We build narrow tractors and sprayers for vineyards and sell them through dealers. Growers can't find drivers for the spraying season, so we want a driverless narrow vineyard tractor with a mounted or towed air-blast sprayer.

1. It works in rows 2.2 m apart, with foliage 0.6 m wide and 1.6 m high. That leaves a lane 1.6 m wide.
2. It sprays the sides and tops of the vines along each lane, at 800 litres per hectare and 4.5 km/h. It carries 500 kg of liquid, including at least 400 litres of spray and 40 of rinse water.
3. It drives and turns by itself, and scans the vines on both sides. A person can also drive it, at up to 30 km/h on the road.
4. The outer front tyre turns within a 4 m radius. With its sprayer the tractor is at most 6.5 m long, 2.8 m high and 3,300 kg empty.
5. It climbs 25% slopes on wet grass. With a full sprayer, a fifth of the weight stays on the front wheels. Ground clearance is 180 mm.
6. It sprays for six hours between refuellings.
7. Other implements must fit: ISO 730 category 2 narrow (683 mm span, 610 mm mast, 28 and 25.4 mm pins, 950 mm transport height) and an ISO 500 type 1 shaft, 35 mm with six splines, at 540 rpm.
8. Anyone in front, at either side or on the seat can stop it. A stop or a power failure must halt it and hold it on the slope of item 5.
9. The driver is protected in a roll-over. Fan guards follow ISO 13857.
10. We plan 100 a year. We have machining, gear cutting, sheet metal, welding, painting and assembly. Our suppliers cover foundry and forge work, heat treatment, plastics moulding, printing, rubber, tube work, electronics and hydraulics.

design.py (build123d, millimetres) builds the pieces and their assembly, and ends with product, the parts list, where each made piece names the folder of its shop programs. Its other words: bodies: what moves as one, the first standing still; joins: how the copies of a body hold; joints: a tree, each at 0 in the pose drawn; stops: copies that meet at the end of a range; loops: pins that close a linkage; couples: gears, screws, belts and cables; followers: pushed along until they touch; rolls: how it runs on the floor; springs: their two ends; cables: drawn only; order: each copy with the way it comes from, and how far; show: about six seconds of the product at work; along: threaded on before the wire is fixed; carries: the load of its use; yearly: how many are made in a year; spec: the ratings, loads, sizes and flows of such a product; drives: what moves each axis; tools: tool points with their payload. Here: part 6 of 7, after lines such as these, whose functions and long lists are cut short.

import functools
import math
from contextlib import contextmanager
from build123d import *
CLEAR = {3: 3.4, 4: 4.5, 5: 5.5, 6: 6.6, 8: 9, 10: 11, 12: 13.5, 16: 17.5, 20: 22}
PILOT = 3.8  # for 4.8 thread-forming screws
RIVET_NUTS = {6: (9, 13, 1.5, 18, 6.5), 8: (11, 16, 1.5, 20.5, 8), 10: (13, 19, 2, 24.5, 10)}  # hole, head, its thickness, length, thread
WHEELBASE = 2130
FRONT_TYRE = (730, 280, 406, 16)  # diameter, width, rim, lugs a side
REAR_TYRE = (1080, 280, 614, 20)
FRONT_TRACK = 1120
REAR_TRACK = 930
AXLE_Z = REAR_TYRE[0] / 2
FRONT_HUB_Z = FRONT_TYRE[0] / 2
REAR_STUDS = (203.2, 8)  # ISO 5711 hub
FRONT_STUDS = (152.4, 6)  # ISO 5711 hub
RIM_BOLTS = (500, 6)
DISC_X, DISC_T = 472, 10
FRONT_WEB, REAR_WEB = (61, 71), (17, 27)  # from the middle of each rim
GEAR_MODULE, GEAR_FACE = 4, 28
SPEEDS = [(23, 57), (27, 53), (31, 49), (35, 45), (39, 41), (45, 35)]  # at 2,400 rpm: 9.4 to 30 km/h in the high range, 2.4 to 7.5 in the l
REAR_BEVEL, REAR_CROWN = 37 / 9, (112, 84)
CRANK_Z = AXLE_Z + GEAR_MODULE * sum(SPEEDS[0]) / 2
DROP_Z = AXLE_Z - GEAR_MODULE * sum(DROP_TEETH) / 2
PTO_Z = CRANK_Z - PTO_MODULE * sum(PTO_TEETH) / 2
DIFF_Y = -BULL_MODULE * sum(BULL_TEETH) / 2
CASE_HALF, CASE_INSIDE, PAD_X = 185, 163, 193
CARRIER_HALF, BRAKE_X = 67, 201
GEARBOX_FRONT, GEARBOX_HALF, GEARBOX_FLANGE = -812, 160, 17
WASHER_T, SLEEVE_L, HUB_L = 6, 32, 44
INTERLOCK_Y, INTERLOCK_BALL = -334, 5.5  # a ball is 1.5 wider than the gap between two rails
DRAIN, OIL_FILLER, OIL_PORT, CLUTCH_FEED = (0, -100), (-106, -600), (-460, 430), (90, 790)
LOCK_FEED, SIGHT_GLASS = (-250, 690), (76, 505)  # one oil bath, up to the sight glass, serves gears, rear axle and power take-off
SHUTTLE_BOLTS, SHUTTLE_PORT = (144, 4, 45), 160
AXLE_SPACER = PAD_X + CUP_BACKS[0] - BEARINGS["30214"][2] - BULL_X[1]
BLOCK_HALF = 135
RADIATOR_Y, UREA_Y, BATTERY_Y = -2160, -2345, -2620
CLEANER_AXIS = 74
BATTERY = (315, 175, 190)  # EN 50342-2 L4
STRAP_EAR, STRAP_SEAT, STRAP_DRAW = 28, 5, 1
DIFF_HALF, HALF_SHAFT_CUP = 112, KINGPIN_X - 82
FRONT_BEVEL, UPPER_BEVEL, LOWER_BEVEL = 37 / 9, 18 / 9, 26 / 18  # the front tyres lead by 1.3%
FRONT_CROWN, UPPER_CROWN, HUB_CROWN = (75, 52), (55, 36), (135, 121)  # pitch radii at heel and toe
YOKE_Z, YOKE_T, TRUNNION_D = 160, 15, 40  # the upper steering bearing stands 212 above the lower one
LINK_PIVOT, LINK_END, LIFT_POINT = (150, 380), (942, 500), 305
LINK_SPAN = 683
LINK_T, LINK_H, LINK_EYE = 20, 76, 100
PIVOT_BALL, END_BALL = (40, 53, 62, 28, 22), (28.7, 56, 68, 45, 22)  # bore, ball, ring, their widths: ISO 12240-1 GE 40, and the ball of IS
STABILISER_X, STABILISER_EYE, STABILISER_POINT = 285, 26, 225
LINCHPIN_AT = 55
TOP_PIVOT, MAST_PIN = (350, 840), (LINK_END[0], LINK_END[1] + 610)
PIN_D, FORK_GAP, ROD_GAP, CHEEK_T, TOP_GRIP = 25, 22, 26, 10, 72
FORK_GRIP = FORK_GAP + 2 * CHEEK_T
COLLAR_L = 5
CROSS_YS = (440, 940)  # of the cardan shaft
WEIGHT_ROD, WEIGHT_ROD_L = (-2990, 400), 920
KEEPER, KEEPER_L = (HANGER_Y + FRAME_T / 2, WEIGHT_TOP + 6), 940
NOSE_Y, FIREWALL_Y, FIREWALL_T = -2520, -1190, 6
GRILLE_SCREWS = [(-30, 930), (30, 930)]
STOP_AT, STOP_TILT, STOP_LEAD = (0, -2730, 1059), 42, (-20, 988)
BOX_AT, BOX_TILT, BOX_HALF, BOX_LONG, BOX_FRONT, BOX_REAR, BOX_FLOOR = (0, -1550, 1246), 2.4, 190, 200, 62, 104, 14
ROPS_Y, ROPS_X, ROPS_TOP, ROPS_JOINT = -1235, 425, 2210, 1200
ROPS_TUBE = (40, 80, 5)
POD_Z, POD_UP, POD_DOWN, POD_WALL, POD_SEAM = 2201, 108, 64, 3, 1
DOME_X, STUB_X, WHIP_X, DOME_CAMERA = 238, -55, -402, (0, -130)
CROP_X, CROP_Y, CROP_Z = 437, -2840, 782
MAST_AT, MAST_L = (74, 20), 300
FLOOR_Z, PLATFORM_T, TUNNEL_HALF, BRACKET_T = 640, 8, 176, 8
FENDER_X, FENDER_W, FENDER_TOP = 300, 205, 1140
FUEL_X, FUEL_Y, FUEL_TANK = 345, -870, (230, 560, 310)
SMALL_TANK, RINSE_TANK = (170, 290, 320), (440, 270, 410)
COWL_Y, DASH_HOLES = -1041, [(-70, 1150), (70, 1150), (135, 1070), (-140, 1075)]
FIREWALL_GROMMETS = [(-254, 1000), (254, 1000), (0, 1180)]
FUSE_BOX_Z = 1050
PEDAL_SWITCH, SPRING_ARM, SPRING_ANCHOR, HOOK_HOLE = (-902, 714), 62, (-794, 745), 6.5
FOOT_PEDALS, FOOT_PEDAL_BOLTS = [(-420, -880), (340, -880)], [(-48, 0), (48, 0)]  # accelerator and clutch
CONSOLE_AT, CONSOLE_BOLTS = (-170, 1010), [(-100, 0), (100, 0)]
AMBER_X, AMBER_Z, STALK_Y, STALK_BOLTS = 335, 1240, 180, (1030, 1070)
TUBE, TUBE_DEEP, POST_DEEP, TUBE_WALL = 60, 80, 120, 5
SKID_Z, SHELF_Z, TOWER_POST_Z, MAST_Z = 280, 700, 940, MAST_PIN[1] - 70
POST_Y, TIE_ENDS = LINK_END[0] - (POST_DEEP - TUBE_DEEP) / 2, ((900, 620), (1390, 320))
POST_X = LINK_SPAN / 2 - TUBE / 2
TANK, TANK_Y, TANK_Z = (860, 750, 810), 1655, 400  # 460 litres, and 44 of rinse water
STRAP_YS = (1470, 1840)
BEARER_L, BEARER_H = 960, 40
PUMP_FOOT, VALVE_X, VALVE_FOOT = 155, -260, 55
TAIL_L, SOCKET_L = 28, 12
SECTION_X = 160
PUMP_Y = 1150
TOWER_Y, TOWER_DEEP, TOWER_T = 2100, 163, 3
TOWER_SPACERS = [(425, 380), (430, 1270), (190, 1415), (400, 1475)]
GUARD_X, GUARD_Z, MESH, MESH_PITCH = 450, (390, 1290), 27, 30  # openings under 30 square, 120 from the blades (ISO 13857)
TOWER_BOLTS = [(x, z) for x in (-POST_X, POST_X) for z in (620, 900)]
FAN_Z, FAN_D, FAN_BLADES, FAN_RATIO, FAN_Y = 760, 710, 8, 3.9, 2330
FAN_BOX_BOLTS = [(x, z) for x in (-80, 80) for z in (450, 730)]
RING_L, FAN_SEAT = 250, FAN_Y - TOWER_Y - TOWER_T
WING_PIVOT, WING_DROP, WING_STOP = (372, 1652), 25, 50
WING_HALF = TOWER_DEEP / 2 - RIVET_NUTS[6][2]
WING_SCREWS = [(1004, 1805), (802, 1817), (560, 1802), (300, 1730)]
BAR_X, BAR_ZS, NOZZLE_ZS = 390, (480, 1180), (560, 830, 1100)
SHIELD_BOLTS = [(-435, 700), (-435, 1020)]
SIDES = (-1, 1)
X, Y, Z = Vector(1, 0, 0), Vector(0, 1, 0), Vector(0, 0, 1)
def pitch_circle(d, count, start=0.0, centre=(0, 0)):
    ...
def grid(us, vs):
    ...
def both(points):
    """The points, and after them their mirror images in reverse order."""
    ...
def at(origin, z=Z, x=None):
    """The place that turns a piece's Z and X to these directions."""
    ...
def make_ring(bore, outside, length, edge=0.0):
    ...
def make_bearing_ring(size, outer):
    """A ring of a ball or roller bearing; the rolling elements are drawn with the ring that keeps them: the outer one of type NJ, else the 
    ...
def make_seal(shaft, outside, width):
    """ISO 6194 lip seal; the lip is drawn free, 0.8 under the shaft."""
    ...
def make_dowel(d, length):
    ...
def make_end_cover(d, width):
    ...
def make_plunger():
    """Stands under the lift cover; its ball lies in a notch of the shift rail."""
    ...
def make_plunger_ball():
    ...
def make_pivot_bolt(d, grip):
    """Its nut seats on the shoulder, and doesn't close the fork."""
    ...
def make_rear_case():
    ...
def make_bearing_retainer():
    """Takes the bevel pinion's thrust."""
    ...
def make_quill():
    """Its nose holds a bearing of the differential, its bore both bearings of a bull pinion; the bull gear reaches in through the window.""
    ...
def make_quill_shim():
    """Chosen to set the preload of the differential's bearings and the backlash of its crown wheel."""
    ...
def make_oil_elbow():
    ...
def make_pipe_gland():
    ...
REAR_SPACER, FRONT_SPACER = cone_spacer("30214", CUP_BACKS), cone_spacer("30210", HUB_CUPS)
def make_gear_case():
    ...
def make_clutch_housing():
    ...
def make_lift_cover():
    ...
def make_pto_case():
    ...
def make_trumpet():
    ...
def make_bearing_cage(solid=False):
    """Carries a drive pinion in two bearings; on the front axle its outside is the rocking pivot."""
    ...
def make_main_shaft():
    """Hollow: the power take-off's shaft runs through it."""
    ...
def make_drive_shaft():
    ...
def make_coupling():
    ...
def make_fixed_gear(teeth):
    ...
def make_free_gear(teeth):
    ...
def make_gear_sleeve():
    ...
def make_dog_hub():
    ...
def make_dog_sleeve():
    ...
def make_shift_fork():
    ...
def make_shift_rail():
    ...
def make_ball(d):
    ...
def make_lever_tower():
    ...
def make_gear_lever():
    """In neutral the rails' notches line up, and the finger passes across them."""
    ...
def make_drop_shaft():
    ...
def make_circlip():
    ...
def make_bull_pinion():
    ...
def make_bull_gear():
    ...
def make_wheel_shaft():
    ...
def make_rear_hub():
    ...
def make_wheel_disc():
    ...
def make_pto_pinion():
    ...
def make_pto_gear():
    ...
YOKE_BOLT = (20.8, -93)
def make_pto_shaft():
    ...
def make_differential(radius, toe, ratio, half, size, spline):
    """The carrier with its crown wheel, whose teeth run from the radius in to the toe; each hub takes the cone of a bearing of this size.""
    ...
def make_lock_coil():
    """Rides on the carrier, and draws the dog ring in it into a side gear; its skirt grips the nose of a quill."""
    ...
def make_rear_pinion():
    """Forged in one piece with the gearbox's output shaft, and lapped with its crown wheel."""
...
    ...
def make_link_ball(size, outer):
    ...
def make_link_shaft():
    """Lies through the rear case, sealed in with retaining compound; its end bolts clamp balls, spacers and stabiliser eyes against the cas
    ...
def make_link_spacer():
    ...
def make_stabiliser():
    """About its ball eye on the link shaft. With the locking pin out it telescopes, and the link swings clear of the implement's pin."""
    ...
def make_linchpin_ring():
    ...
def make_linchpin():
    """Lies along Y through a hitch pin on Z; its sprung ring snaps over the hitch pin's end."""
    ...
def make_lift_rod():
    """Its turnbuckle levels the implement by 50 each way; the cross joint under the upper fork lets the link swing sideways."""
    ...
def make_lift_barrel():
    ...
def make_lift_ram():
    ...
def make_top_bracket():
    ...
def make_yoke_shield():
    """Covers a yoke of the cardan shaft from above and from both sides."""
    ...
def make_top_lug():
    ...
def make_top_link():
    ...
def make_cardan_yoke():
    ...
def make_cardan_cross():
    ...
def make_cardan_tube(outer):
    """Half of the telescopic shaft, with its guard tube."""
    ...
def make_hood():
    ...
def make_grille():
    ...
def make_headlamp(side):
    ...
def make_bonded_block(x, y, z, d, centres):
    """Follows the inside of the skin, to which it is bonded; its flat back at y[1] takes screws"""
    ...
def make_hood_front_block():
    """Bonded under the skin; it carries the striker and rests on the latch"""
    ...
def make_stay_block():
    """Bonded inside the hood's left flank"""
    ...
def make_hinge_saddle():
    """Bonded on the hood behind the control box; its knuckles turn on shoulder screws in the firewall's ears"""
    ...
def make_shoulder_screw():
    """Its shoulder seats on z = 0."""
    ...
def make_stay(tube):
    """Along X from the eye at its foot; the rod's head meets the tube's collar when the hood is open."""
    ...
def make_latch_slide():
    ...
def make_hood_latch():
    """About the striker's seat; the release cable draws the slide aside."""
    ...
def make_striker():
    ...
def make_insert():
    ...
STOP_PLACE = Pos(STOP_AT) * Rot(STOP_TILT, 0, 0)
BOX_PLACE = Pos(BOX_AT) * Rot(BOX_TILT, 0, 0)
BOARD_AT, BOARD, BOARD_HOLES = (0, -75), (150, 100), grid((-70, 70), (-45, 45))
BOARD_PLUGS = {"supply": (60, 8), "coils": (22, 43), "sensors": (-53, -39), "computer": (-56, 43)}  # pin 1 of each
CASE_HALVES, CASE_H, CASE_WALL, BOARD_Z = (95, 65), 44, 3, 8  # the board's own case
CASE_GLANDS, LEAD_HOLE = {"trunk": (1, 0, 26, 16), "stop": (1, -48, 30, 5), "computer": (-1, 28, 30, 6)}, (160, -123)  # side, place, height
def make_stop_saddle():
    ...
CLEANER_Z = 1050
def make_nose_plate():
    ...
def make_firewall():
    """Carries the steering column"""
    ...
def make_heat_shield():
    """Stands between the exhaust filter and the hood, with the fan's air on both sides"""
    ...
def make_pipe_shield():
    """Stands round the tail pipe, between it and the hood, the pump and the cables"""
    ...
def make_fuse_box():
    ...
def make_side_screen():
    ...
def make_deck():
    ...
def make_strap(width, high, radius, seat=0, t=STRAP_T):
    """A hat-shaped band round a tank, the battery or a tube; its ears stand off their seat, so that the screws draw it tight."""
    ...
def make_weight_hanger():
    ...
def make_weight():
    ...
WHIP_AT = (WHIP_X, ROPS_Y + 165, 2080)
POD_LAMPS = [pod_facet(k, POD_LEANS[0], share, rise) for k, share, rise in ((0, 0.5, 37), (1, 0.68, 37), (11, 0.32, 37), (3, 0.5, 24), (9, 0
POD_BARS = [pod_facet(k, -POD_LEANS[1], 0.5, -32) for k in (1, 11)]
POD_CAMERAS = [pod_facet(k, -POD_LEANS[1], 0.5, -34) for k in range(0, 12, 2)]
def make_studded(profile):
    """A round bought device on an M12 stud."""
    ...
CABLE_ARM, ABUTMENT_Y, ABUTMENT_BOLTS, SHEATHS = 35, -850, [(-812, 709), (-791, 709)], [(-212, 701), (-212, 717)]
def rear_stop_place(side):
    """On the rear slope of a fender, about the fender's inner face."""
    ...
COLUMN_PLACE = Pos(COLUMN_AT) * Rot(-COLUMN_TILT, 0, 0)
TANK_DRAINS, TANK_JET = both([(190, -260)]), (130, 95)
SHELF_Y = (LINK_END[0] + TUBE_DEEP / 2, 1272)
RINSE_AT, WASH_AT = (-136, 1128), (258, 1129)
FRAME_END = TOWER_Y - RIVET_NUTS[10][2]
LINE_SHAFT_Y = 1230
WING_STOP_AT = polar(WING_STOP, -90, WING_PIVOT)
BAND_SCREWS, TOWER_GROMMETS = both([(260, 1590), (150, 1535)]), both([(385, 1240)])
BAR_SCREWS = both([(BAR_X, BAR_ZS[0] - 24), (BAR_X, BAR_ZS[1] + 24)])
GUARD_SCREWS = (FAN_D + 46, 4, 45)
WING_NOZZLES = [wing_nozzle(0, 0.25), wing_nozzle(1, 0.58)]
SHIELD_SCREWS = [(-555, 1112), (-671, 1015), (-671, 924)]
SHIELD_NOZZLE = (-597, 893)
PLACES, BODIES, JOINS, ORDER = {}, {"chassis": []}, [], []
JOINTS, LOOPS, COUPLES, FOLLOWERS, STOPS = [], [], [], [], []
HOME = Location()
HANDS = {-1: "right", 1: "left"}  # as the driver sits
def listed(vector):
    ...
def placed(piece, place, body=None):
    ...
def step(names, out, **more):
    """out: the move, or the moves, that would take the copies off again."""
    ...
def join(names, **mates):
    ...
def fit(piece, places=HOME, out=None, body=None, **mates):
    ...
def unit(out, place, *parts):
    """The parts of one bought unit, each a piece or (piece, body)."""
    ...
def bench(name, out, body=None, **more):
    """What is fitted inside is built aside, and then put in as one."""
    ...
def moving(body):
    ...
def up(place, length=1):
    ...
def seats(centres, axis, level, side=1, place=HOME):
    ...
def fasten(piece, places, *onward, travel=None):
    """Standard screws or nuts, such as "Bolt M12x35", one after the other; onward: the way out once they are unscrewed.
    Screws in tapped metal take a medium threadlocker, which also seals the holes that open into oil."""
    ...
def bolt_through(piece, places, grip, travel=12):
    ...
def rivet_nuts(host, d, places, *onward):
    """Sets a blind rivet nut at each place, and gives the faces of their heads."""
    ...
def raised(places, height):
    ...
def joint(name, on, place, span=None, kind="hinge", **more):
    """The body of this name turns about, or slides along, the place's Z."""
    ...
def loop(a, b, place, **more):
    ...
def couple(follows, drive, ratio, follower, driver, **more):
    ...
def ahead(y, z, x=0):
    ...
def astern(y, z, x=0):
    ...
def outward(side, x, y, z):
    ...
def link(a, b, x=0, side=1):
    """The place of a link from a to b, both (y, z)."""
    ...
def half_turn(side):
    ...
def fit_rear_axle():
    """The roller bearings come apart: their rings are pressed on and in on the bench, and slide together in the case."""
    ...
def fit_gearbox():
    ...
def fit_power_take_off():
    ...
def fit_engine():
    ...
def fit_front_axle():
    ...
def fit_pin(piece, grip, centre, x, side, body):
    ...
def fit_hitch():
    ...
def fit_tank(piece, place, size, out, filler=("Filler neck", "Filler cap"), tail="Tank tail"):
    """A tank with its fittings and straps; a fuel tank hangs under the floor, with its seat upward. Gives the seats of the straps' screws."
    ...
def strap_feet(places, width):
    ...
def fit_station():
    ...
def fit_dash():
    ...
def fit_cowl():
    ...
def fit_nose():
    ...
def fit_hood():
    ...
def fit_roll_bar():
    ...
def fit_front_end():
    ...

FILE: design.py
def fit_wheels():
    for side, hand in HANDS.items():
        out, axle = X * side, lambda x: outward(side, x, 0, AXLE_Z)
        with moving(f"{hand} rear wheel"):
            with bench(f"{hand} rear wheel", out * 340):
                step([placed("Rear rim", axle(REAR_TRACK / 2)), placed("Rear tyre", outward(1, side * REAR_TRACK / 2, 0, AXLE_Z))], None)
                fit("Wheel disc", axle(DISC_X), out * -200)
                fasten("Bolt M16x40", seats(pitch_circle(*RIM_BOLTS), "Z", 2 * DISC_T, place=axle(DISC_X)))
                fasten("Nut M16", seats(pitch_circle(*RIM_BOLTS), "Z", 0, -1, axle(DISC_X)))
            fasten("Bolt M16x30", seats(pitch_circle(*REAR_STUDS), "Z", DISC_T, place=axle(DISC_X)))
        rim = outward(side, FRONT_TRACK / 2, -WHEELBASE, FRONT_HUB_Z)
        with moving(f"{hand} front wheel"):
            step([placed("Front rim", rim), placed("Front tyre", at(rim.position, X))], out * 220)
            fasten("Bolt M16x30", seats(pitch_circle(*FRONT_STUDS), "Z", FRONT_WEB[1], place=rim))


def fit_sprayer_frame():
    upright = lambda y: [Pos(side * POST_X, y, SKID_Z) for side in SIDES]
    skids = fit("Skid", [at((side * POST_X, SHELF_Y[0], SKID_Z + TUBE_DEEP / 2), Y, X) for side in SIDES])
    posts = fit("Hitch post", upright(POST_Y), Y * -30, weld=skids)
    for side, post, skid in zip(SIDES, posts, skids):
        fit("Frame tie", Pos(side * (LINK_SPAN + BRACKET_T) / 2, 0, 0), X * side * 30, weld=[post, skid])
    tower_posts = fit("Tower post", upright(FRAME_END - TUBE / 2), Y * 30, weld=skids)
    bearers = fit("Tank bearer", [outward(1, -BEARER_L / 2, y, TANK_Z - BEARER_H / 2) for y in (*STRAP_YS, TANK_Y)], Z * 30, weld=skids)
    fit("Pump bearer", outward(1, -LINK_SPAN / 2, PUMP_Y, TANK_Z - BEARER_H / 2), Z * 30, weld=skids)
    head = fit("Head tube", outward(1, -LINK_SPAN / 2, LINK_END[0], MAST_Z - TUBE / 2), Z * 30, weld=posts)
    fit("Mast lug", [Pos(side * (TOP_GRIP - CHEEK_T) / 2, *MAST_PIN) for side in SIDES], Z * 30, weld=head)
    fit("Pump shield", Pos(0, CROSS_YS[1] - 15, 0), Z * -30, weld=fit("Shelf", HOME, Y * 30, weld=posts))
    for side, post in zip(SIDES, posts):
        fit("Hitch pin", outward(side, LINK_SPAN / 2, *LINK_END), X * side * 90, weld=[post])
    for side, post in zip(SIDES, tower_posts):
        rivet_nuts([post], 10, seats([p for p in TOWER_BOLTS if p[0] * side > 0], "Y", FRAME_END))
    for y, bearer in zip(STRAP_YS, bearers):
        rivet_nuts([bearer], 8, strap_feet([Pos(0, y, TANK_Z)], TANK[0]))


def fit_tower():
    inside, back, middle = TOWER_Y + TOWER_T, TOWER_Y + TOWER_DEEP, TOWER_Y + TOWER_DEEP / 2
    home, fan = Pos(0, TOWER_Y, 0), astern(FAN_Y, FAN_Z)
    with bench("tower front", Y * 120):
        plate = fit("Tower front", home)
        fit("Deflector", home, Y * 30, weld=plate)
        fit("Tower floor", home, Y * 30, weld=plate)
        guards = fit("Outlet guard", [home * Pos(side * GUARD_X, 0, 0) for side in SIDES], Y * 30, weld=plate)
        fit("Top guard", home * Pos(0, 0, GUARD_Z[1] - 1) * Rot(0, 90, 0), Y * 170, weld=plate + guards)
        step([placed("Fan gearbox", Pos(0, inside, 0)), placed("Fan gearbox input", astern(inside, PTO_Z), "pump shaft"), placed("Fan gearbox output", astern(inside, FAN_Z), "fan")], Y * 200)
        fit("Tower spacer", seats(both([*TOWER_SPACERS, WING_PIVOT, WING_STOP_AT]), "Y", TOWER_Y), Y * 30)
        fasten("Bolt M10x20", seats(FAN_BOX_BOLTS + both(TOWER_SPACERS), "Y", TOWER_Y, -1))
        fit("Grommet", seats(TOWER_GROMMETS, "Y", TOWER_Y, -1), Y * -20, press=plate)
        for side, hand in HANDS.items():
            bar_at = Pos(side * BAR_X, middle, 0)
            with bench(f"{hand} spray bar", Y * 170):
                tube = fit("Spray bar", bar_at * half_turn(side))
                for z, end in zip(BAR_ZS, SIDES):
                    fit("Spray bar cap", bar_at * Pos(0, 0, z) * Rot(0, 90 - 90 * end, 0), Z * end * 20, weld=tube)
                ports = [(piece, seats(grid([0], levels), "X", way * 12.5, way, bar_at)) for piece, levels, way in (("Bar nozzle", NOZZLE_ZS, side), ("Hose tail", [BAR_ZS[1] - 30], -side))]
                for _, places in ports:
                    fit("Weld socket", places, up(places[0], 20), weld=tube)
                for piece, places in ports:
                    fit(piece, raised(places, SOCKET_L), up(places[0], 20))
        bolt_through("Button screw M6x16", seats(BAR_SCREWS, "Y", TOWER_Y, -1), 2 * TOWER_T)
        fit("Tower band", home, Y * -20)
        fit("Drift shield", home, Y * -20)
        fit("Shield rim", home, Y * 20)
        bolt_through("Button screw M6x16", seats(BAND_SCREWS + SHIELD_BOLTS + SHIELD_SCREWS, "Y", TOWER_Y - TOWER_T, -1), 2 * TOWER_T)
        fit("Bar nozzle", seats([SHIELD_NOZZLE], "Y", TOWER_Y - TOWER_T, -1), Y * -20)
        fit("Nozzle nut", seats([SHIELD_NOZZLE], "Y", TOWER_Y), Y * 20)
    fasten("Bolt M10x30", seats(TOWER_BOLTS, "Y", inside))
    with bench("tower back", Y * 120):
        plate = fit("Tower back", Pos(0, back - TOWER_T, 0))
        ring = fit("Fan ring", astern(back, FAN_Z), Y * 30, weld=plate)
        fit("Guard flange", astern(back + RING_L, FAN_Z), Y * 30, weld=ring)
    fasten("Bolt M10x20", seats(both(TOWER_SPACERS), "Y", back))
    with moving("fan"):
        fit("Impeller", fan, Y * 240)
        fit("Shaft end plate", fan, Y * 200)
        fasten("Bolt M16x30", [fan * Pos(0, 0, 5)])
    fit("Fan guard", astern(back + RING_L, FAN_Z), Y * 30)
    bolt_through("Button screw M6x16", seats(pitch_circle(*GUARD_SCREWS, (0, FAN_Z)), "Y", back + RING_L + TOWER_T), 2 * TOWER_T)
    joint("fan", "sprayer", fan)
    couple("fan", "pump shaft", -FAN_RATIO, "Fan gearbox output-1", "Fan gearbox input-1", unit=True)
    for side, hand in HANDS.items():
        wing, name, reach = Pos(0, middle, 0) * half_turn(side), f"{hand} wing", TOWER_DEEP / 2 + TOWER_T
        with bench(name, Z * 300, name):
            shell = fit("Wing", wing)
            for face in SIDES:
                heads = rivet_nuts(shell, 6, seats(WING_SCREWS, "Y", face * WING_HALF, face, wing))
                cheek = fit("Wing cheek", wing * Pos(0, face * (reach - TOWER_T / 2), 0), Y * face * side * 20)
                fasten("Button screw M6x20", raised(heads, TOWER_T))
            for seat in rivet_nuts(shell, 8, [wing * seat.location for seat in WING_NOZZLES]):
                fit("Wing nozzle", seat, up(seat, 30))
        clamps = fasten("Bolt M10x25", [seat for face in SIDES for seat in seats([WING_PIVOT, WING_STOP_AT], "Y", face * reach, face, wing)])
        joint(name, "sprayer", seats([WING_PIVOT], "Y", 0, place=wing)[0], (0, WING_DROP), holds_by=[clamps[-1], *cheek])
        STOPS.extend({"joint": name, "at": angle, "between": [*cheek, clamps[-1]]} for angle in (0, WING_DROP))


def fit_sprayer():
    near, far = (Vector(0, y, PTO_Z) for y in CROSS_YS)
    parts = [("Cardan yoke", near, 1, "PTO"), ("Cardan cross", near, 1, "near cross"), ("Cardan outer tube", near, -1, "outer tube"),
             ("Cardan inner tube", far, 1, "inner tube"), ("Cardan cross", far, 1, "far cross"), ("Cardan yoke", far, -1, "pump shaft")]
    step([placed(piece, at(centre, Y * way, -Z), body) for piece, centre, way, body in parts], Y * 100)
    with bench("sprayer", Y * 260, "sprayer"):
        fit_sprayer_frame()
        feet = rivet_nuts(["Pump bearer-1"], 10, seats(both([(PUMP_FOOT, PUMP_Y)]), "Z", TANK_Z))
        step([placed("Spray pump", Pos(0, PUMP_Y, PTO_Z)), placed("Pump shaft", ahead(PUMP_Y, PTO_Z), "pump shaft")], Y * 320)
        fasten("Bolt M10x35", raised(feet, 8))
        fit("Drive shaft", astern(LINE_SHAFT_Y, PTO_Z), Y * 60, "pump shaft")
        for piece, host, place, foot, out in (("Section valves", "Head tube-1", Pos(SECTION_X, LINK_END[0], MAST_Z), 60, Z * 30), ("Suction valve", "Pump bearer-1", Pos(VALVE_X, PUMP_Y, TANK_Z), VALVE_FOOT, [Z * 20, Y * 300])):
            feet = rivet_nuts([host], 8, seats(both([(foot, 0)]), "Z", 0, place=place), Y * 300)
            fit(piece, raised([place], RIVET_NUTS[8][2]), out)
            fasten("Bolt M8x30", raised(feet, 6), Y * 300)
        for ears in (fit_tank("Rinse tank", Pos(*RINSE_AT, SHELF_Z), RINSE_TANK, Y * 300), fit_tank("Small tank", Pos(*WASH_AT, SHELF_Z), SMALL_TANK, Y * 340, tail="Wash tap")):
            bolt_through("Bolt M8x20", ears, STRAP_DRAW + 7)
        ears = fit_tank("Spray tank", Pos(0, TANK_Y, TANK_Z), TANK, Z * 800, ("Tank neck", "Tank lid"), "Spray tank tail")
        fasten("Bolt M8x25", raised(ears, RIVET_NUTS[8][2]))
        fit_tower()
    for place, body in zip(PLACES["Cardan yoke"], ("PTO", "pump shaft")):
        with moving(body):
            fasten("Bolt M12x50", seats([YOKE_BOLT], "X", 26, place=place))
    fit_pin("Top link pin", TOP_GRIP, MAST_PIN, 0, -1, "sprayer")
    for side, hand in HANDS.items():
        out, lower, rod = X * side, f"{hand} lower link", f"{hand} lift rod"
        along, pivot = lambda x: link(LINK_PIVOT, LINK_END, side * x, side), lambda x: outward(side, x, *LINK_PIVOT)
        with bench(lower, out * 110, lower):
            eyes = fit("Lower link", along(LINK_X))
            for end, place, body in (("pivot", pivot(LINK_X), "chassis"), ("end", outward(side, BALL_X, *LINK_END), "sprayer")):
                join(unit(out * 40, place, f"Link {end} ring", (f"Link {end} ball", body))[:1], press=eyes)
        seat = at((side * (LINK_SPAN / 2 + LINCHPIN_AT), *LINK_END), out, Y * side)
        join(unit(Z * 50, seat, ("Linchpin", "sprayer"), ("Linchpin ring", "sprayer"))[:1], clamp=[f"Hitch pin-{SIDES.index(side) + 1}"])
        fit("Lift rod", link(ARM_END, ROD_FOOT, side * ROD_X), [Y * 60, Z * 150], rod)
        for centre in (ARM_END, ROD_FOOT):
            fit_pin("Pivot bolt", FORK_GRIP, centre, ROD_X, side, rod)
        fit("Link spacer", pivot(PAD_X + PIVOT_BALL[3]), out * 90)
        with moving(lower):
            fit("Stabiliser", along(STABILISER_X), out * 40)
            fasten("Bolt M20x60", seats([(STABILISER_POINT, 0)], "Z", 1.5 * LINK_T, place=along(LINK_X)))
            fasten("Nut M20", seats([(STABILISER_POINT, 0)], "Z", -LINK_T / 2, -1, along(LINK_X)))
        fit("Shaft end plate", pivot(LINK_SHAFT_END), out * 20)
        fasten("Bolt M16x30", [pivot(LINK_SHAFT_END + 5)])
        joint(lower, "chassis", outward(1, side * LINK_X, *LINK_PIVOT))  # as with its stabiliser pinned; unpinned, it also swings 6 degrees outward
        joint(rod, "hitch", outward(1, side * ROD_X, *ARM_END))
        loop(rod, lower, outward(1, side * ROD_X, *ROD_FOOT))
    joint("sprayer", "right lower link", outward(1, -BALL_X, *LINK_END))
    loop("top link", "sprayer", outward(1, 0, *MAST_PIN))
    joint("pump shaft", "sprayer", astern(PUMP_Y, PTO_Z))
    joint("near cross", "PTO", Pos(near))
    joint("outer tube", "near cross", at(near, X))
    joint("inner tube", "outer tube", at(far, Y), (-90, 90), "slide")
    joint("far cross", "inner tube", at(far, X))
    for side in SIDES:
        loop("far cross", "pump shaft", Pos(far + Z * side * 40))


fit_gearbox()
fit_rear_axle()
fit_power_take_off()
fit_engine()
fit_front_axle()
fit_hitch()
fit_station()
fit_dash()
fit_nose()
fit_cowl()
fit_hood()
fit_roll_bar()
fit_front_end()
fit_sprayer()
fit_wheels()


# ---------------------------------------------------------------- Cables and hoses
# Plugs, clips, tees and hose unions are left out
CABLES = []


def cable(d, *route, finish="black rubber"):
    """Straight runs between the points, with a bend at each; a name says which body carries the points after it."""
    body, corners = "chassis", []
    for item in route:
        body, corners = (item, corners) if isinstance(item, str) else (body, corners + [(body, Vector(item))])
    through = []
    for k, ((near, a), (far, b)) in enumerate(zip(corners, corners[1:])):
        way, leg = (b - a).normalized(), min(4 * d, 0.45 * (b - a).length)
        through += [[near, listed(a + way * leg * (k > 0)), listed(way)], [far, listed(b - way * leg * (k < len(corners) - 2)), listed(way)]]
    CABLES.append({"d": d, "finish": finish, "through": through})


def on(place, *points):
    return [(place * Pos(p)).position for p in points]


def lay_front_cables():
    plug = FIREWALL_Y - 25
    loom = lambda k: [(100, plug, 1005 + 12 * k), (200 + 10 * k, plug, 1005 + 12 * k), (215 + 10 * k, -1275, 900), (272, -1340, 795 + 9 * k), (272, -2280, 795 + 9 * k), (205, -2440, 800 + 9 * k), (205, -2570, 800 + 9 * k)]
    cable(11, (115, -2675, 844), (115, -2675, 885), (182, -2600, 848), (182, -2440, 848), (256, -2280, 770), (256, -1640, 770), (175, -1620, 820), (175, -1550, 820), finish="red rubber")  # battery to starter
    cable(11, (-115, -2675, 844), (-115, -2675, 885), (-190, -2600, 835), (-190, -2440, 835), (-265, -2280, 790), (-265, -1880, 790), (-135, -1880, 790))  # earth
    cable(8, *loom(2)[:-1], (205, -2715, 818), (170, -2722, 850), (-115, -2722, 850), (-115, -2684, 838))  # return from the fuse box
    cable(8, (190, -1790, 860), (190, -1550, 860), finish="red rubber")  # alternator
    cable(12, (175, -1335, 880), (175, -1335, 930), (135, -1290, 1020), (60, -1290, 1020), (60, plug - 25, 1020), finish="red rubber")  # supply to the fuse box
    cable(10, (-60, plug - 25, 1020), (-60, -1320, 1020))  # engine
    cable(6, *loom(4), (205, -2570, 908))  # headlamps
    cable(6, *loom(3), (160, -2570, 872), (-205, -2570, 872), (-205, -2570, 908))
    for k, side in enumerate(SIDES):  # crop cameras
        cable(7, *loom(k), (205 + 15 * k, -2660, 745 + 35 * k), (170, -2725, 745 + 35 * k), *[(-170, -2725, 745)] * (side < 0), (side * 190, -2800, 745 + 35 * k), (side * 300, -2800, 830),
              *([(320, -2965, 846), (CROP_X - 24, -2975, 846), (CROP_X - 24, CROP_Y - 92, 846)] if side > 0 else [(-320, -2740, 900), (-410, -2735, 995), (-515, -2730, 1045), (-510, -2700, 900), (-CROP_X, -2705, 846), (-CROP_X, CROP_Y + 80, 846)]))
        mast = side * (CROP_X - MAST_AT[0] + 26)
        cable(3, (mast, CROP_Y + MAST_AT[1], CROP_Z + 200), (mast, CROP_Y + MAST_AT[1], CROP_Z + MAST_L + 220))
    cable(8, *loom(5)[:-1], (222, -2570, 845), (232, -2660, 800), (215, -2700, 780), (225, -2785, 780), (285, -2830, 800), (287, -2960, 870), (335, -2975, 945), (CROP_X - 24, -2975, 890), (CROP_X - 24, CROP_Y - 92, 886), finish="grey rubber")  # camera data
    for (x, z), (u, v) in zip(DASH_HOLES, ((-4, 1184), (4, 1184), (4, 1176), (-4, 1176))):
        cable(6, (u, plug + 1170 - v, FUSE_BOX_Z + 55), (u, plug + 1170 - v, v), (u, -1140, v), (x, -1100, z), (x, COWL_Y - 16, z))


def lay_box_cables():
    """Trunk and supply rise in a loop behind the hood's hinge."""
    plug, floor = FIREWALL_Y - 25, BOX_FLOOR + 2
    gland = lambda name, reach: (CASE_GLANDS[name][0] * (CASE_HALVES[0] + reach), BOARD_AT[1] + CASE_GLANDS[name][1], floor + CASE_GLANDS[name][2])
    socket = lambda name: [(BOARD_AT[0] + BOARD_PLUGS[name][0], BOARD_AT[1] + BOARD_PLUGS[name][1], floor + z) for z in (38, BOARD_Z + 4)]
    cable(16, (100, plug - 8, 1088), (258, -1260, 1088), (258, -1260, 1000), (258, -1110, 1000), (289, -1110, 1100), (289, -1110, 1330),
          "hood", *on(BOX_PLACE, (154, 290, 72), (154, 150, 72), (172, 40, 50), gland("trunk", 77), gland("trunk", -5)))  # trunk
    cable(8, (100, plug - 8, 1076), (245, -1245, 1070), (245, -1245, 1000), (245, -1110, 1000), (272, -1110, 1100), (272, -1110, 1325),
          "hood", *on(BOX_PLACE, (141.5, 285, 72), (141.5, 150, 72), (148, 90, 42), (118, 90, 42)))  # supply of the computer
    for name in ("supply", "coils", "sensors"):
        cable(6, "hood", *on(BOX_PLACE, gland("trunk", -5), (80, BOARD_AT[1], floor + 38), *socket(name)))
    cable(6, "hood", *on(BOX_PLACE, (-118, 20, 42), (-140, 20, 42), gland("computer", 45), gland("computer", -28), *socket("computer")))
    x, z = STOP_LEAD
    cable(5, "hood", *on(STOP_PLACE, (0, -52, 14), (0, -68, 14)), (x, -2795, z), (x, -2735, z), (60, -2690, 1045), (90, -2520, 1128), (110, -2300, 1170), (150, -1900, 1205),
          *on(BOX_PLACE, (*LEAD_HOLE, -32), gland("stop", 65), gland("stop", -12), (50, -118, floor + 38), *socket("sensors")))  # stop button on the nose


def lay_pod_cables():
    pod, leg = Pos(0, ROPS_Y, POD_Z), 12 + ROPS_TUBE[0] / 2 - ROPS_X
    cable(22, "hood", *on(BOX_PLACE, (-118, 60, 42), (-155, 60, 42), (-150, 160, 72), (-150, 270, 72)), "chassis", (leg, ROPS_Y - 50, 1345), (leg, ROPS_Y, 1480), (leg, ROPS_Y, 2035),
          *on(pod, (-366, 59, -100), (-350, 59, -35), (-275, 59, 55), (-60, 59, 55), (-30, 20, 55), (29, 20, 55)))
    devices = [(facet, 34) for facet in POD_CAMERAS] + [(facet, 0) for facet in POD_LAMPS + POD_BARS] + [(Plane((*DOME_CAMERA, -POD_DOWN), z_dir=-Z), 16)]
    for k, (facet, depth) in enumerate(sorted(devices, key=lambda device: device[0].origin.X)):
        end, knee = (facet.origin - facet.z_dir * reach for reach in (depth, depth + 22))
        x, side = 34 + 4 * k, 1 if knee.Y > 1 else -1
        cable(3, *on(pod, (x, side * 50, 50), (x, side * 130, 50), (knee.X, side * 130 if abs(knee.X) < 330 else -100, 50), knee, end))
    for k, x in enumerate((-DOME_X, STUB_X, DOME_X)):
        cable(3, *on(pod, (45 + 15 * k, -20, 71), (45 + 15 * k, -20, 81), (x, 0, 78), (x, 0, POD_UP - 16)))
    cable(3, *on(pod, (29, 42, 44), (-300, 42, 40), (-378, 74, -30), (-384, 74, -110)), Vector(WHIP_AT) + (20, -50, -45), Vector(WHIP_AT) - Z * 45, Vector(WHIP_AT) - Z * 16)


def lay_rear_cables():
    plug, port = FIREWALL_Y - 25, GEARBOX_FRONT - SHUTTLE_PORT
    lanes = pitch_circle(14, 5, 90, FIREWALL_GROMMETS[0])
    loom = lambda k: [(-100, plug - 10, 1010 + 12 * k), (lanes[k][0], -1235, lanes[k][1]), (lanes[k][0], -1140, lanes[k][1]), (-230 + 8 * k, -1080, 900), (-166 + 8 * k, -1000, 880), (-170 + 8 * k, -830, 856)]
    under = lambda side, k: [(side * (14 + 12 * k), plug - 15, FUSE_BOX_Z - 55), (side * (14 + 12 * k), plug - 15, 955), *((side * (145 + 10 * (k % 4)), y, z - 12 * (k // 4)) for y, z in ((plug - 5, 945), (plug - 5, 905), (-1100, 905)))]
    aisle = lambda side, k: [(side * (60 + 9 * k), -1000, 890), (side * (30 + 9 * k), -830, 856), (side * (30 + 9 * k), -430, 856), (side * (150 + 9 * k), -370, 890), (side * 280, -335, 885 + 8 * k)]
    cable(6, *loom(0), (-170, -560, 856), (-190, -540, 905), (-222, -540, 905), (-222, -540, 870))  # brake actuator
    for k, side in enumerate(SIDES, 1):  # flashers
        cable(5, *loom(k), (-170 + 8 * k, -420, 856), (side * 150, -385, 875), (side * 270, -330, 875), (side * 270, 120, 875), (side * 280, 140, 1160), (side * AMBER_X, 140, 1152), (side * AMBER_X, STALK_Y, 1152), (side * AMBER_X, STALK_Y, AMBER_Z - 64))
    cable(5, *loom(3), (-146, -420, 856), (-146, -380, 885), (-146, 40, 885), (-255, 90, 885), (-255, 100, 760), "right lift barrel", (-275, 280, 740), (-240, 280, 740))  # hitch position
    cable(7, *loom(4), (-138, -420, 856), (-138, -380, 895), (-138, 70, 895), (-110, 95, 1000), (-110, 300, 1000), (-80, 600, 900), "sprayer", (-80, 850, MAST_Z + 160), (SECTION_X - 24, LINK_END[0], MAST_Z + 160), (SECTION_X - 24, LINK_END[0], MAST_Z + 100 + RIVET_NUTS[8][2]))  # implement
    cable(6, *under(1, 0), (0, port - 6, 905), (0, port - 6, CRANK_Z + 112))  # shuttle
    cable(9, *under(1, 1), (255, -800, 830), (255, -750, 760), (255, -690, 760))  # valves
    cable(5, *under(1, 2), (215, -1150, 830), (222, -1150, 500), (150, -1400, 370), (0, -1780, 360), "front axle", (0, -1900, 337), (0, -1970, 337))  # steering position
    cable(5, *under(1, 3), (228, -1150, 830), (228, -1150, 500), (200, -1100, 470), (120, -940, DROP_Z), (70, -940, DROP_Z))  # front drive clutch
    cable(6, *under(1, 4), *aisle(1, 1)[:3], (100, -392, 856), (250, -392, 835), (250, *LOCK_FEED), (110, *LOCK_FEED), (56, DIFF_Y, 660), (56, DIFF_Y, AXLE_Z + 70))  # differential lock
    cable(5, *under(-1, 0), (-165, -1000, 860), *((14 - TUNNEL_HALF, PEDAL_SWITCH[0], PEDAL_SWITCH[1] + rise) for rise in (90, 7)))  # brake pedal
    cable(6, *under(-1, 1), *aisle(-1, 1), (-268, CONSOLE_AT[0], 900), (-268, CONSOLE_AT[0], CONSOLE_AT[1] - 45))  # console
    cable(5, *under(-1, 2), *aisle(-1, 2)[:3], (-48, -360, 900), (-48, -290, 900))  # seat switch
    for side, (x, y) in zip(SIDES, FOOT_PEDALS):
        stop = Pos(side * (FENDER_X + RIVET_NUTS[6][2]), 0, 0) * rear_stop_place(side)
        cable(5, *under(side, 5), (side * 250, -1060, 800), (side * 270, -990, FLOOR_Z + 28), (x, y - 70, FLOOR_Z + 28), (x, y - 30, FLOOR_Z + 28))  # pedals
        cable(6, *under(side, 6), *aisle(side, 0), (side * 280, 80, 885), (side * 285, 300, 1010), *on(stop, (0, -128, -20), (0, -128, 14), (0, -52, 14)))  # stop buttons on the fenders
    for side, (x, z) in zip(SIDES, SHEATHS):  # brake cables
        cross = [(-245, -500, 310), (290, -500, 310)] * (side > 0)
        cable(6, "pedal", (-197, -907, 722 + 3 * side), "chassis", (x, ABUTMENT_Y - 20, z), (x, -560, z), *cross, (side * 305, -330, AXLE_Z), (side * 305, DIFF_Y, AXLE_Z), (side * (BRAKE_X + 76), DIFF_Y, AXLE_Z))


def lay_hoses():
    port, middle, valves = GEARBOX_FRONT - SHUTTLE_PORT, TOWER_Y + TOWER_DEEP / 2, MAST_Z + 25
    cable(42, (-197, OIL_PORT[0] - 70, OIL_PORT[1]), (-197, -1420, OIL_PORT[1]), (-190, -1510, 480), (-190, -1500, 640))  # oil suction
    cable(42, (197, OIL_PORT[0], OIL_PORT[1] + 70), (209, -440, 660), (209, -440, 752), (209, -504, 752))  # oil return
    cable(22, (-205, -1545, 755), (-205, -1620, 755), (-245, -1600, 640), (-245, -1540, 440), (-235, -1440, 395), (-205, -1220, 385), (-130, -1050, 385), (200, -1050, 385), (200, -520, 385), (200, -520, 730))  # oil pressure
    cable(12, (-225, -1530, 780), (-268, -1530, 780), (-268, -1540, 420), (-200, -1440, 350), (-150, -1090, 350), (218, -1000, 350), (218, -545, 350), (224, -530, 730))  # steering pressure
    for x, y in ((-15, 20), (15, 20)):  # supply and return of the hand steering unit
        cable(11, *on(COLUMN_PLACE, (x, y, -85), (x, y, -110)), (205 + x, -950, 905), (210 + x / 2, -780, 778), (210 + x / 2, -696, 778))
    cable(6, (222, -504, 785), (235, -400, 790), (235, *CLUTCH_FEED), (120, *CLUTCH_FEED), (60, 135, 770), (15, 135, 728), finish="steel")  # to the rotary feed of the PTO clutch
    for k, side in enumerate(SIDES):
        cable(11, (215, -560 - 20 * k, 730), (215, -560 - 20 * k, 420 + 16 * k), (205, -1400, 420 + 16 * k), (130, -1520, 350 + 30 * k), (side * 90, -1750, 340), "front axle", (side * 90, -1880, 337), (side * 90, -1960, 337))  # steering
        cable(11, *on(COLUMN_PLACE, (side * 15, 0, -85), (side * 15, 0, -115)), (190 + 25 * k, -960, 880), (202 + 16 * k, -780, 760), (202 + 16 * k, -696, 760))  # hand steering
        for d, rise in ((16, 0), (14, 42)):  # fuel and its return
            cable(d, (side * FUEL_X, -1178, 378 + rise), (side * FUEL_X, -1230, 378 + rise), (side * 250, -1260, 378 + rise / 3), (side * 150, -1290, 378 + rise / 3), (side * 150, -1560 - rise, 470),
                  (side * 182, -1580 - rise, 520), (side * 182, -1580 - rise, 690), (side * 182, -1640 - rise / 2, 720), (side * BLOCK_HALF, -1640 - rise / 2, 720))
        cable(12, (205, -520 - 20 * k, 790), (205, -520 - 20 * k, 905 - 40 * k), (205, -395, 905 - 40 * k), (side * 262, -395, 905 - 40 * k), (side * 262, -380, 790), (side * 262, 150, 790),
              f"{HANDS[side]} lift barrel", (side * 285, 285, 645), (side * 240, 285, 645))  # lift
    cable(10, (205, -660, 790), (205, -660, 880), (150, -850, 915), (0, port + 5, 915), (0, port + 5, CRANK_Z + 112))  # shuttle oil
    cable(34, (-150, -2118, 1128), (-150, -2000, 1128), (-60, -1975, 1000), (-60, -1890, 1000))  # coolant
    cable(28, (205, -2118, 761), (205, -2000, 761), (80, -1995, 800), (80, -1940, 800))
    cable(44, (170, NOSE_Y + CLEANER_AXIS, CLEANER_Z), (262, NOSE_Y + CLEANER_AXIS, CLEANER_Z), (268, -2260, CLEANER_Z), (268, -1900, 1045), (195, -1790, 1045), (195, -1710, 1045))  # intake air
    cable(8, (173, UREA_Y, 684), (200, UREA_Y, 684), (284, -2280, 790), (284, -1385, 790), (260, -1385, CRANK_Z + FILTER_Z), (200, -1385, CRANK_Z + FILTER_Z))  # urea
    for x, y in TANK_DRAINS:  # from both sides of the tunnel to a tee at the suction valve
        cable(32, "sprayer", (x, TANK_Y + y, TANK_Z - TAIL_L), (x, TANK_Y + y, 310), (x, 1300, 310), (VALVE_X + 20, 1255, 340), (VALVE_X, 1255, 452), (VALVE_X, PUMP_Y + 55, 452))
    cable(38, "sprayer", (VALVE_X + 55, PUMP_Y, 502), (-150, PUMP_Y, 502), (-120, 1110, 502), (-66, 1110, 508))  # spray suction
    cable(30, "sprayer", (SECTION_X - 48, LINK_END[0], valves + 10), (70, LINK_END[0], valves + 25), (70, 850, MAST_Z), (130, 850, 760), (215, 900, 600), (215, 1060, 300), (TANK_JET[0], 1160, 275), *((TANK_JET[0], TANK_Y + TANK_JET[1], z) for z in (275, TANK_Z - TAIL_L)))  # the regulator's surplus stirs the tank
    cable(18, "sprayer", (RINSE_AT[0], 965, 748), (RINSE_AT[0], 920, 748), (RINSE_AT[0], 920, 610), (VALVE_X, 1030, 452), (VALVE_X, PUMP_Y - 55, 452))  # rinse
    cable(18, "sprayer", (66, 1100, 508), (SECTION_X, 1100, 508), (SECTION_X, 860, 620), (SECTION_X, 850, valves), (SECTION_X, 912, valves))  # spray pressure
    for (x, z), side in zip(TOWER_GROMMETS, (1, -1)):
        tail, wing = Vector(side * (BAR_X - SOCKET_L - 32.5), middle, BAR_ZS[1] - 30), Pos(0, middle, 0) * half_turn(side)
        cable(18, "sprayer", (136 + 12 * side, 972, valves), (136 + 12 * side, 1100, valves), (136 + 12 * side, 1240, z), (x, 1400, z), (x, middle, z), tail + (-side * 70, 0, 60), tail - X * side * 70, tail)  # sections
        outer, inner = (on(wing * seat.location, (60, 0, 14), (26, 0, 9.5)) for seat in WING_NOZZLES)
        cable(10, "sprayer", tail, tail + (-side * 30, 30, 0), (side * 340, middle + 30, 1450), (side * 405, middle, 1570), f"{HANDS[side]} wing", (side * 425, middle, 1690), (side * 500, middle, 1750), (side * 750, middle, 1784), *inner)
        cable(10, f"{HANDS[side]} wing", *on(wing * WING_NOZZLES[1].location, (70, 0, 14), (30, 26, 12), (-20, 26, 12)), *outer)
    tail, (x, z), y = Vector(SOCKET_L + 32.5 - BAR_X, middle, BAR_ZS[1] - 30), SHIELD_NOZZLE, middle - 30
    cable(10, "sprayer", tail, tail + (30, -30, 0), (tail.X + 30, y, z), (x, y, z), (x, TOWER_Y + SOCKET_L - TOWER_T, z))


lay_front_cables()
lay_box_cables()
lay_pod_cables()
lay_rear_cables()
lay_hoses()

if __name__ == "__main__":
    def copies(name, piece):
        return [place * piece for place in PLACES[name]]

    assembly = Compound(children=[
        *copies("Rear case", make_rear_case()),  # Rear case
        *copies("Gear case", make_gear_case()),  # Gear case
        *copies("Clutch housing", make_clutch_housing()),  # Clutch housing
        *copies("Lift cover", make_lift_cover()),  # Lift cover
        *copies("PTO case", make_pto_case()),  # PTO case
        *copies("Axle trumpet", make_trumpet()),  # Axle trumpet
        *copies("Bearing cage", make_bearing_cage()),  # Bearing cage
        *copies("Main shaft", make_main_shaft()),  # Main shaft
        *copies("Drive shaft", make_drive_shaft()),  # Drive shaft
        *copies("Shaft coupling", make_coupling()),  # Shaft coupling
        *copies("First pinion", make_fixed_gear(SPEEDS[0][0])),  # First pinion
        *copies("Second pinion", make_fixed_gear(SPEEDS[1][0])),  # Second pinion
        *copies("Third pinion", make_fixed_gear(SPEEDS[2][0])),  # Third pinion
        *copies("Fourth pinion", make_fixed_gear(SPEEDS[3][0])),  # Fourth pinion
        *copies("Fifth pinion", make_fixed_gear(SPEEDS[4][0])),  # Fifth pinion
        *copies("Sixth pinion", make_fixed_gear(SPEEDS[5][0])),  # Sixth pinion
        *copies("First gear", make_free_gear(SPEEDS[0][1])),  # First gear
        *copies("Second gear", make_free_gear(SPEEDS[1][1])),  # Second gear
        *copies("Third gear", make_free_gear(SPEEDS[2][1])),  # Third gear
        *copies("Fourth gear", make_free_gear(SPEEDS[3][1])),  # Fourth gear
        *copies("Fifth gear", make_free_gear(SPEEDS[4][1])),  # Fifth gear
        *copies("Sixth gear", make_free_gear(SPEEDS[5][1])),  # Sixth gear
        *copies("Gear sleeve", make_gear_sleeve()),  # Gear sleeve
        *copies("Dog hub", make_dog_hub()),  # Dog hub
        *copies("Dog sleeve", make_dog_sleeve()),  # Dog sleeve
        *copies("Gear spacer", make_ring(60.1, 72, HUB_L, 0.5)),  # Gear spacer
        *copies("Thrust washer", make_ring(45.1, 70, WASHER_T, 0.5)),  # Thrust washer
        *copies("Stack washer", make_ring(60.1, 74, WASHER_T, 0.5)),  # Stack washer
        *copies("Shift fork", make_shift_fork()),  # Shift fork
        *copies("Shift rail", make_shift_rail()),  # Shift rail
        *copies("Drop shaft", make_drop_shaft()),  # Drop shaft
        *copies("Bull pinion", make_bull_pinion()),  # Bull pinion
        *copies("Bull gear", make_bull_gear()),  # Bull gear
        *copies("Wheel shaft", make_wheel_shaft()),  # Wheel shaft
        *copies("Bearing retainer", make_bearing_retainer()),  # Bearing retainer
        *copies("Bearing quill", make_quill()),  # Bearing quill
        *copies("Quill shim", make_quill_shim()),  # Quill shim
        *copies("Rear cone spacer", make_ring(71, 85, REAR_SPACER[1], 0.5)),  # Rear cone spacer
        *copies("Front cone spacer", make_ring(51, 63, FRONT_SPACER[1], 0.5)),  # Front cone spacer
        *copies("Axle spacer", make_ring(70.1, 86, AXLE_SPACER, 0.5)),  # Axle spacer
        *copies("Rear hub", make_rear_hub()),  # Rear hub
        *copies("Wheel disc", make_wheel_disc()),  # Wheel disc
        *copies("Axle end plate", make_ring(CLEAR[20], 96, 10)),  # Axle end plate
        *copies("Shaft end plate", make_ring(CLEAR[16], 64, 5)),  # Shaft end plate
        *copies("PTO pinion", make_pto_pinion()),  # PTO pinion
        *copies("PTO gear", make_pto_gear()),  # PTO gear
        *copies("PTO shaft", make_pto_shaft()),  # PTO shaft
        *copies("Shuttle case", make_shuttle_case()),  # Shuttle case
        *copies("Shuttle input", make_shuttle_input()),  # Shuttle input
        *copies("Shuttle output", make_shuttle_output()),  # Shuttle output
        *copies("Rear differential", make_differential(*REAR_CROWN, REAR_BEVEL, CARRIER_HALF, "32913", 40)),  # Rear differential
        *copies("Rear bevel pinion", make_rear_pinion()),  # Rear bevel pinion
        *copies("Lock coil", make_lock_coil()),  # Lock coil
        *copies("Shaft nut M45", make_shaft_nut(45, 58, 8)),  # Shaft nut M45
        *copies("Shaft nut M35", make_shaft_nut(35, 48, 8)),  # Shaft nut M35
        *copies("Pinion washer", make_ring(13, 37, 3)),  # Pinion washer
        *copies("Brake housing", make_brake_housing()),  # Brake housing
        *copies("Brake discs", make_brake_discs()),  # Brake discs
        *copies("PTO clutch", make_pto_clutch()),  # PTO clutch
        *copies("Front clutch case", make_front_clutch_case()),  # Front clutch case
        *copies("Front clutch", make_front_clutch()),  # Front clutch
        *copies("Lever tower", make_lever_tower()),  # Lever tower
        *copies("Gear lever", make_gear_lever()),  # Gear lever
        *copies("Oil filler", make_screw_in_sensor(20, 20, 27, 34)),  # Oil filler
        *copies("Sight glass", make_screw_in_sensor(20, 12, 27, 10)),  # Sight glass
        *copies("Oil elbow", make_oil_elbow()),  # Oil elbow
        *copies("Pipe gland", make_pipe_gland()),  # Pipe gland
        *copies("Needle cage", make_ring(70, 75.94, GEAR_FACE)),  # Needle cage
        *copies("Dog pin", make_dowel(12, 40)),  # Dog pin
        *copies("Case dowel", make_dowel(10, 28)),  # Case dowel
        *copies("Fork pin", make_dowel(4, 28)),  # Fork pin
        *copies("Spring pin", make_ring(3.6, 6, 45)),  # Spring pin
        *copies("Detent plunger", make_plunger()),  # Detent plunger
        *copies("Detent ball", make_plunger_ball()),  # Detent ball

        *copies("Interlock ball", make_ball(INTERLOCK_BALL)),  # Interlock ball
        *copies("Interlock pin", make_dowel(3, 12)),  # Interlock pin
        *copies("End cover 85", make_end_cover(85, 10)),  # End cover 85
        *copies("Pinion seal", make_seal(35, 62, 7)),  # Pinion seal
        *copies("Cage seal", make_seal(32, 62, 7)),  # Cage seal
        *copies("Circlip", make_circlip()),  # Circlip
        *copies("Axle seal", make_seal(95, 125, 12)),  # Axle seal
        *copies("Bearing 6209 outer", make_bearing_ring("6209", True)),  # Bearing 6209 outer
        *copies("Bearing 6209 inner", make_bearing_ring("6209", False)),  # Bearing 6209 inner
        *copies("Bearing QJ212 outer", make_bearing_ring("QJ212", True)),  # Bearing QJ212 outer
        *copies("Bearing QJ212 inner", make_bearing_ring("QJ212", False)),  # Bearing QJ212 inner
        *copies("Bearing NJ210 outer", make_bearing_ring("NJ210", True)),  # Bearing NJ210 outer
        *copies("Bearing NJ210 inner", make_bearing_ring("NJ210", False)),  # Bearing NJ210 inner
        *copies("Bearing 32007 outer", make_bearing_ring("32007", True)),  # Bearing 32007 outer
        *copies("Bearing 32007 inner", make_bearing_ring("32007", False)),  # Bearing 32007 inner
        *copies("Bearing 32913 outer", make_bearing_ring("32913", True)),  # Bearing 32913 outer
        *copies("Bearing 32913 inner", make_bearing_ring("32913", False)),  # Bearing 32913 inner
        *copies("Bearing 30207 outer", make_bearing_ring("30207", True)),  # Bearing 30207 outer
        *copies("Bearing 30207 inner", make_bearing_ring("30207", False)),  # Bearing 30207 inner
        *copies("Bearing 30208 outer", make_bearing_ring("30208", True)),  # Bearing 30208 outer
        *copies("Bearing 30208 inner", make_bearing_ring("30208", False)),  # Bearing 30208 inner
        *copies("Bearing 30210 outer", make_bearing_ring("30210", True)),  # Bearing 30210 outer
        *copies("Bearing 30210 inner", make_bearing_ring("30210", False)),  # Bearing 30210 inner
        *copies("Bearing 30214 outer", make_bearing_ring("30214", True)),  # Bearing 30214 outer
        *copies("Bearing 30214 inner", make_bearing_ring("30214", False)),  # Bearing 30214 inner
        *copies("Engine", make_engine()),  # Engine
        *copies("Crankshaft", make_crankshaft()),  # Crankshaft
        *copies("Exhaust filter", make_exhaust()),  # Exhaust filter
        *copies("Cooling fan", make_cooling_fan()),  # Cooling fan
        *copies("Hydraulic pump", make_hydraulic_pump()),  # Hydraulic pump
        *copies("Radiator", make_radiator()),  # Radiator
        *copies("Air cleaner", make_air_cleaner()),  # Air cleaner
        *copies("Battery", make_battery()),  # Battery
        *copies("Battery strap", make_strap(BATTERY[0], BATTERY[2] - STRAP_SEAT, 3)),  # Battery strap
        *copies("Hydraulic valves", make_valve_block(4)),  # Hydraulic valves
        *copies("Frame rail", make_frame_rail()),  # Frame rail
        *copies("Bolster", make_bolster()),  # Bolster
        *copies("Weight hanger", make_weight_hanger()),  # Weight hanger
        *copies("Deck", make_deck()),  # Deck
        *copies("Front weight", make_weight()),  # Front weight
        *copies("Weight rod", make_dowel(20, -WEIGHT_ROD_L)),  # Weight rod
        *copies("Keeper rod", make_dowel(12, -KEEPER_L)),  # Keeper rod
        *copies("Pivot block", make_pivot_block()),  # Pivot block
        *copies("Pivot bush", make_ring(80, 85, 45)),  # Pivot bush
        *copies("Axle trunnion", make_bearing_cage(solid=True)),  # Axle trunnion
        *copies("Axle centre", make_axle_centre()),  # Axle centre
        *copies("Axle arm", make_axle_arm()),  # Axle arm
        *copies("Kingpin", make_kingpin()),  # Kingpin
        *copies("Kingpin bush", make_kingpin_bush()),  # Kingpin bush
        *copies("Kingpin O-ring", make_o_ring(84, 4)),  # Kingpin O-ring
        *copies("Kingpin cap", make_kingpin_cap()),  # Kingpin cap
        *copies("Knuckle yoke", make_knuckle_yoke()),  # Knuckle yoke
        *copies("Yoke bush", make_ring(TRUNNION_D, TRUNNION_D + 4, YOKE_T)),  # Yoke bush
        *copies("Axle breather", make_screw_in_sensor(10, 8, 14, 14)),  # Axle breather
        *copies("Cup spacer", make_ring(64, 71.6, HALF_SHAFT_CUP - DIFF_HALF, 0.5)),  # Cup spacer
        *copies("Right knuckle", make_knuckle(-1)),  # Right knuckle
        *copies("Left knuckle", make_knuckle(1)),  # Left knuckle
        *copies("Hub cover", make_hub_cover()),  # Hub cover
        *copies("Front hub", make_front_hub()),  # Front hub
        *copies("Front bevel pinion", make_front_pinion()),  # Front bevel pinion
        *copies("Front differential", make_differential(*FRONT_CROWN, FRONT_BEVEL, DIFF_HALF, "30208", 30)),  # Front differential
        *copies("Half shaft", make_half_shaft()),  # Half shaft
        *copies("Kingpin shaft", make_kingpin_shaft()),  # Kingpin shaft
        *copies("Lower bevel", make_lower_bevel()),  # Lower bevel
        *copies("Hub bevel", make_hub_bevel()),  # Hub bevel
        *copies("End cover 200", make_end_cover(200, 13)),  # End cover 200
        *copies("Hub seal", make_seal(70, 90, 10)),  # Hub seal
        *copies("Steering barrel", make_steering_barrel()),  # Steering barrel
        *copies("Steering rod", make_steering_rod()),  # Steering rod
        *copies("Tie rod", make_tie_rod()),  # Tie rod
        *copies("Rod end", make_rod_end()),  # Rod end
        *copies("Rod end ball", make_rod_end_ball()),  # Rod end ball
        *copies("Front tyre", make_tyre(*FRONT_TYRE)),  # Front tyre
        *copies("Front rim", make_rim(FRONT_TYRE, FRONT_WEB, 110.4, FRONT_STUDS, CLEAR[16])),  # Front rim
        *copies("Rear tyre", make_tyre(*REAR_TYRE)),  # Rear tyre
        *copies("Rear rim", make_rim(REAR_TYRE, REAR_WEB, RIM_BOLTS[0] - 46, RIM_BOLTS, CLEAR[16])),  # Rear rim
        *copies("Rockshaft", make_rockshaft()),  # Rockshaft
        *copies("Rockshaft bush", make_ring(50, 55, 30)),  # Rockshaft bush
        *copies("Rockshaft collar", make_ring(50.1, 70, COLLAR_L, 0.5)),  # Rockshaft collar
        *copies("Lift arm", make_lift_arm()),  # Lift arm
        *copies("Hitch plate", make_hitch_plate()),  # Hitch plate
        *copies("Lower link", make_lower_link()),  # Lower link
        *copies("Link shaft", make_link_shaft()),  # Link shaft
        *copies("Link spacer", make_link_spacer()),  # Link spacer
        *copies("Link pivot ring", make_link_ball(PIVOT_BALL, True)),  # Link pivot ring
        *copies("Link pivot ball", make_link_ball(PIVOT_BALL, False)),  # Link pivot ball
        *copies("Link end ring", make_link_ball(END_BALL, True)),  # Link end ring
        *copies("Link end ball", make_link_ball(END_BALL, False)),  # Link end ball
        *copies("Stabiliser", make_stabiliser()),  # Stabiliser
        *copies("Linchpin", make_linchpin()),  # Linchpin
        *copies("Linchpin ring", make_linchpin_ring()),  # Linchpin ring
        *copies("Lift rod", make_lift_rod()),  # Lift rod
        *copies("Top bracket", make_top_bracket()),  # Top bracket
        *copies("PTO shield", make_yoke_shield()),  # PTO shield
        *copies("Top lug", make_top_lug()),  # Top lug
        *copies("Lift barrel", make_lift_barrel()),  # Lift barrel
        *copies("Lift ram", make_lift_ram()),  # Lift ram
        *copies("Top link", make_top_link()),  # Top link
        *copies("Pivot bolt", make_pivot_bolt(PIN_D, FORK_GRIP)),  # Pivot bolt
        *copies("Top link pin", make_pivot_bolt(25.4, TOP_GRIP)),  # Top link pin
        *copies("Cardan yoke", make_cardan_yoke()),  # Cardan yoke
        *copies("Cardan cross", make_cardan_cross()),  # Cardan cross
        *copies("Cardan outer tube", make_cardan_tube(True)),  # Cardan outer tube
        *copies("Cardan inner tube", make_cardan_tube(False)),  # Cardan inner tube
        *copies("Hood", make_hood()),  # Hood
        *copies("Grille", make_grille()),  # Grille
        *copies("Hood front block", make_hood_front_block()),  # Hood front block
        *copies("Stay block", make_stay_block()),  # Stay block
        *copies("Hinge saddle", make_hinge_saddle()),  # Hinge saddle
        *copies("Shoulder screw", make_shoulder_screw()),  # Shoulder screw
        *copies("Stay tube", make_stay(True)),  # Stay tube
        *copies("Stay rod", make_stay(False)),  # Stay rod
        *copies("Hood latch", make_hood_latch()),  # Hood latch
        *copies("Latch slide", make_latch_slide()),  # Latch slide
        *copies("Hood striker", make_striker()),  # Hood striker
        *copies("Hood release", make_studded([(20, 0), (20, 4), (8, 4), (8, 14), (26, 16), (26, 22, 3), (0, 22)])),  # Hood release
        *copies("Hood insert", make_insert()),  # Hood insert
        *copies("Grille block", make_bonded_block((-40, 40), (-2800, NOSE_Y - 3), (918, 942), PILOT, GRILLE_SCREWS)),  # Grille block
        *copies("Nose plate", make_nose_plate()),  # Nose plate
        *copies("Firewall", make_firewall()),  # Firewall
        *copies("Heat shield", make_heat_shield()),  # Heat shield
        *copies("Pipe shield", make_pipe_shield()),  # Pipe shield
        *copies("Fuse box", make_fuse_box()),  # Fuse box
        *copies("Side screen", make_side_screen()),  # Side screen
        *copies("Right headlamp", make_headlamp(-1)),  # Right headlamp
        *copies("Left headlamp", make_headlamp(1)),  # Left headlamp
        *copies("Stop saddle", make_stop_saddle()),  # Stop saddle
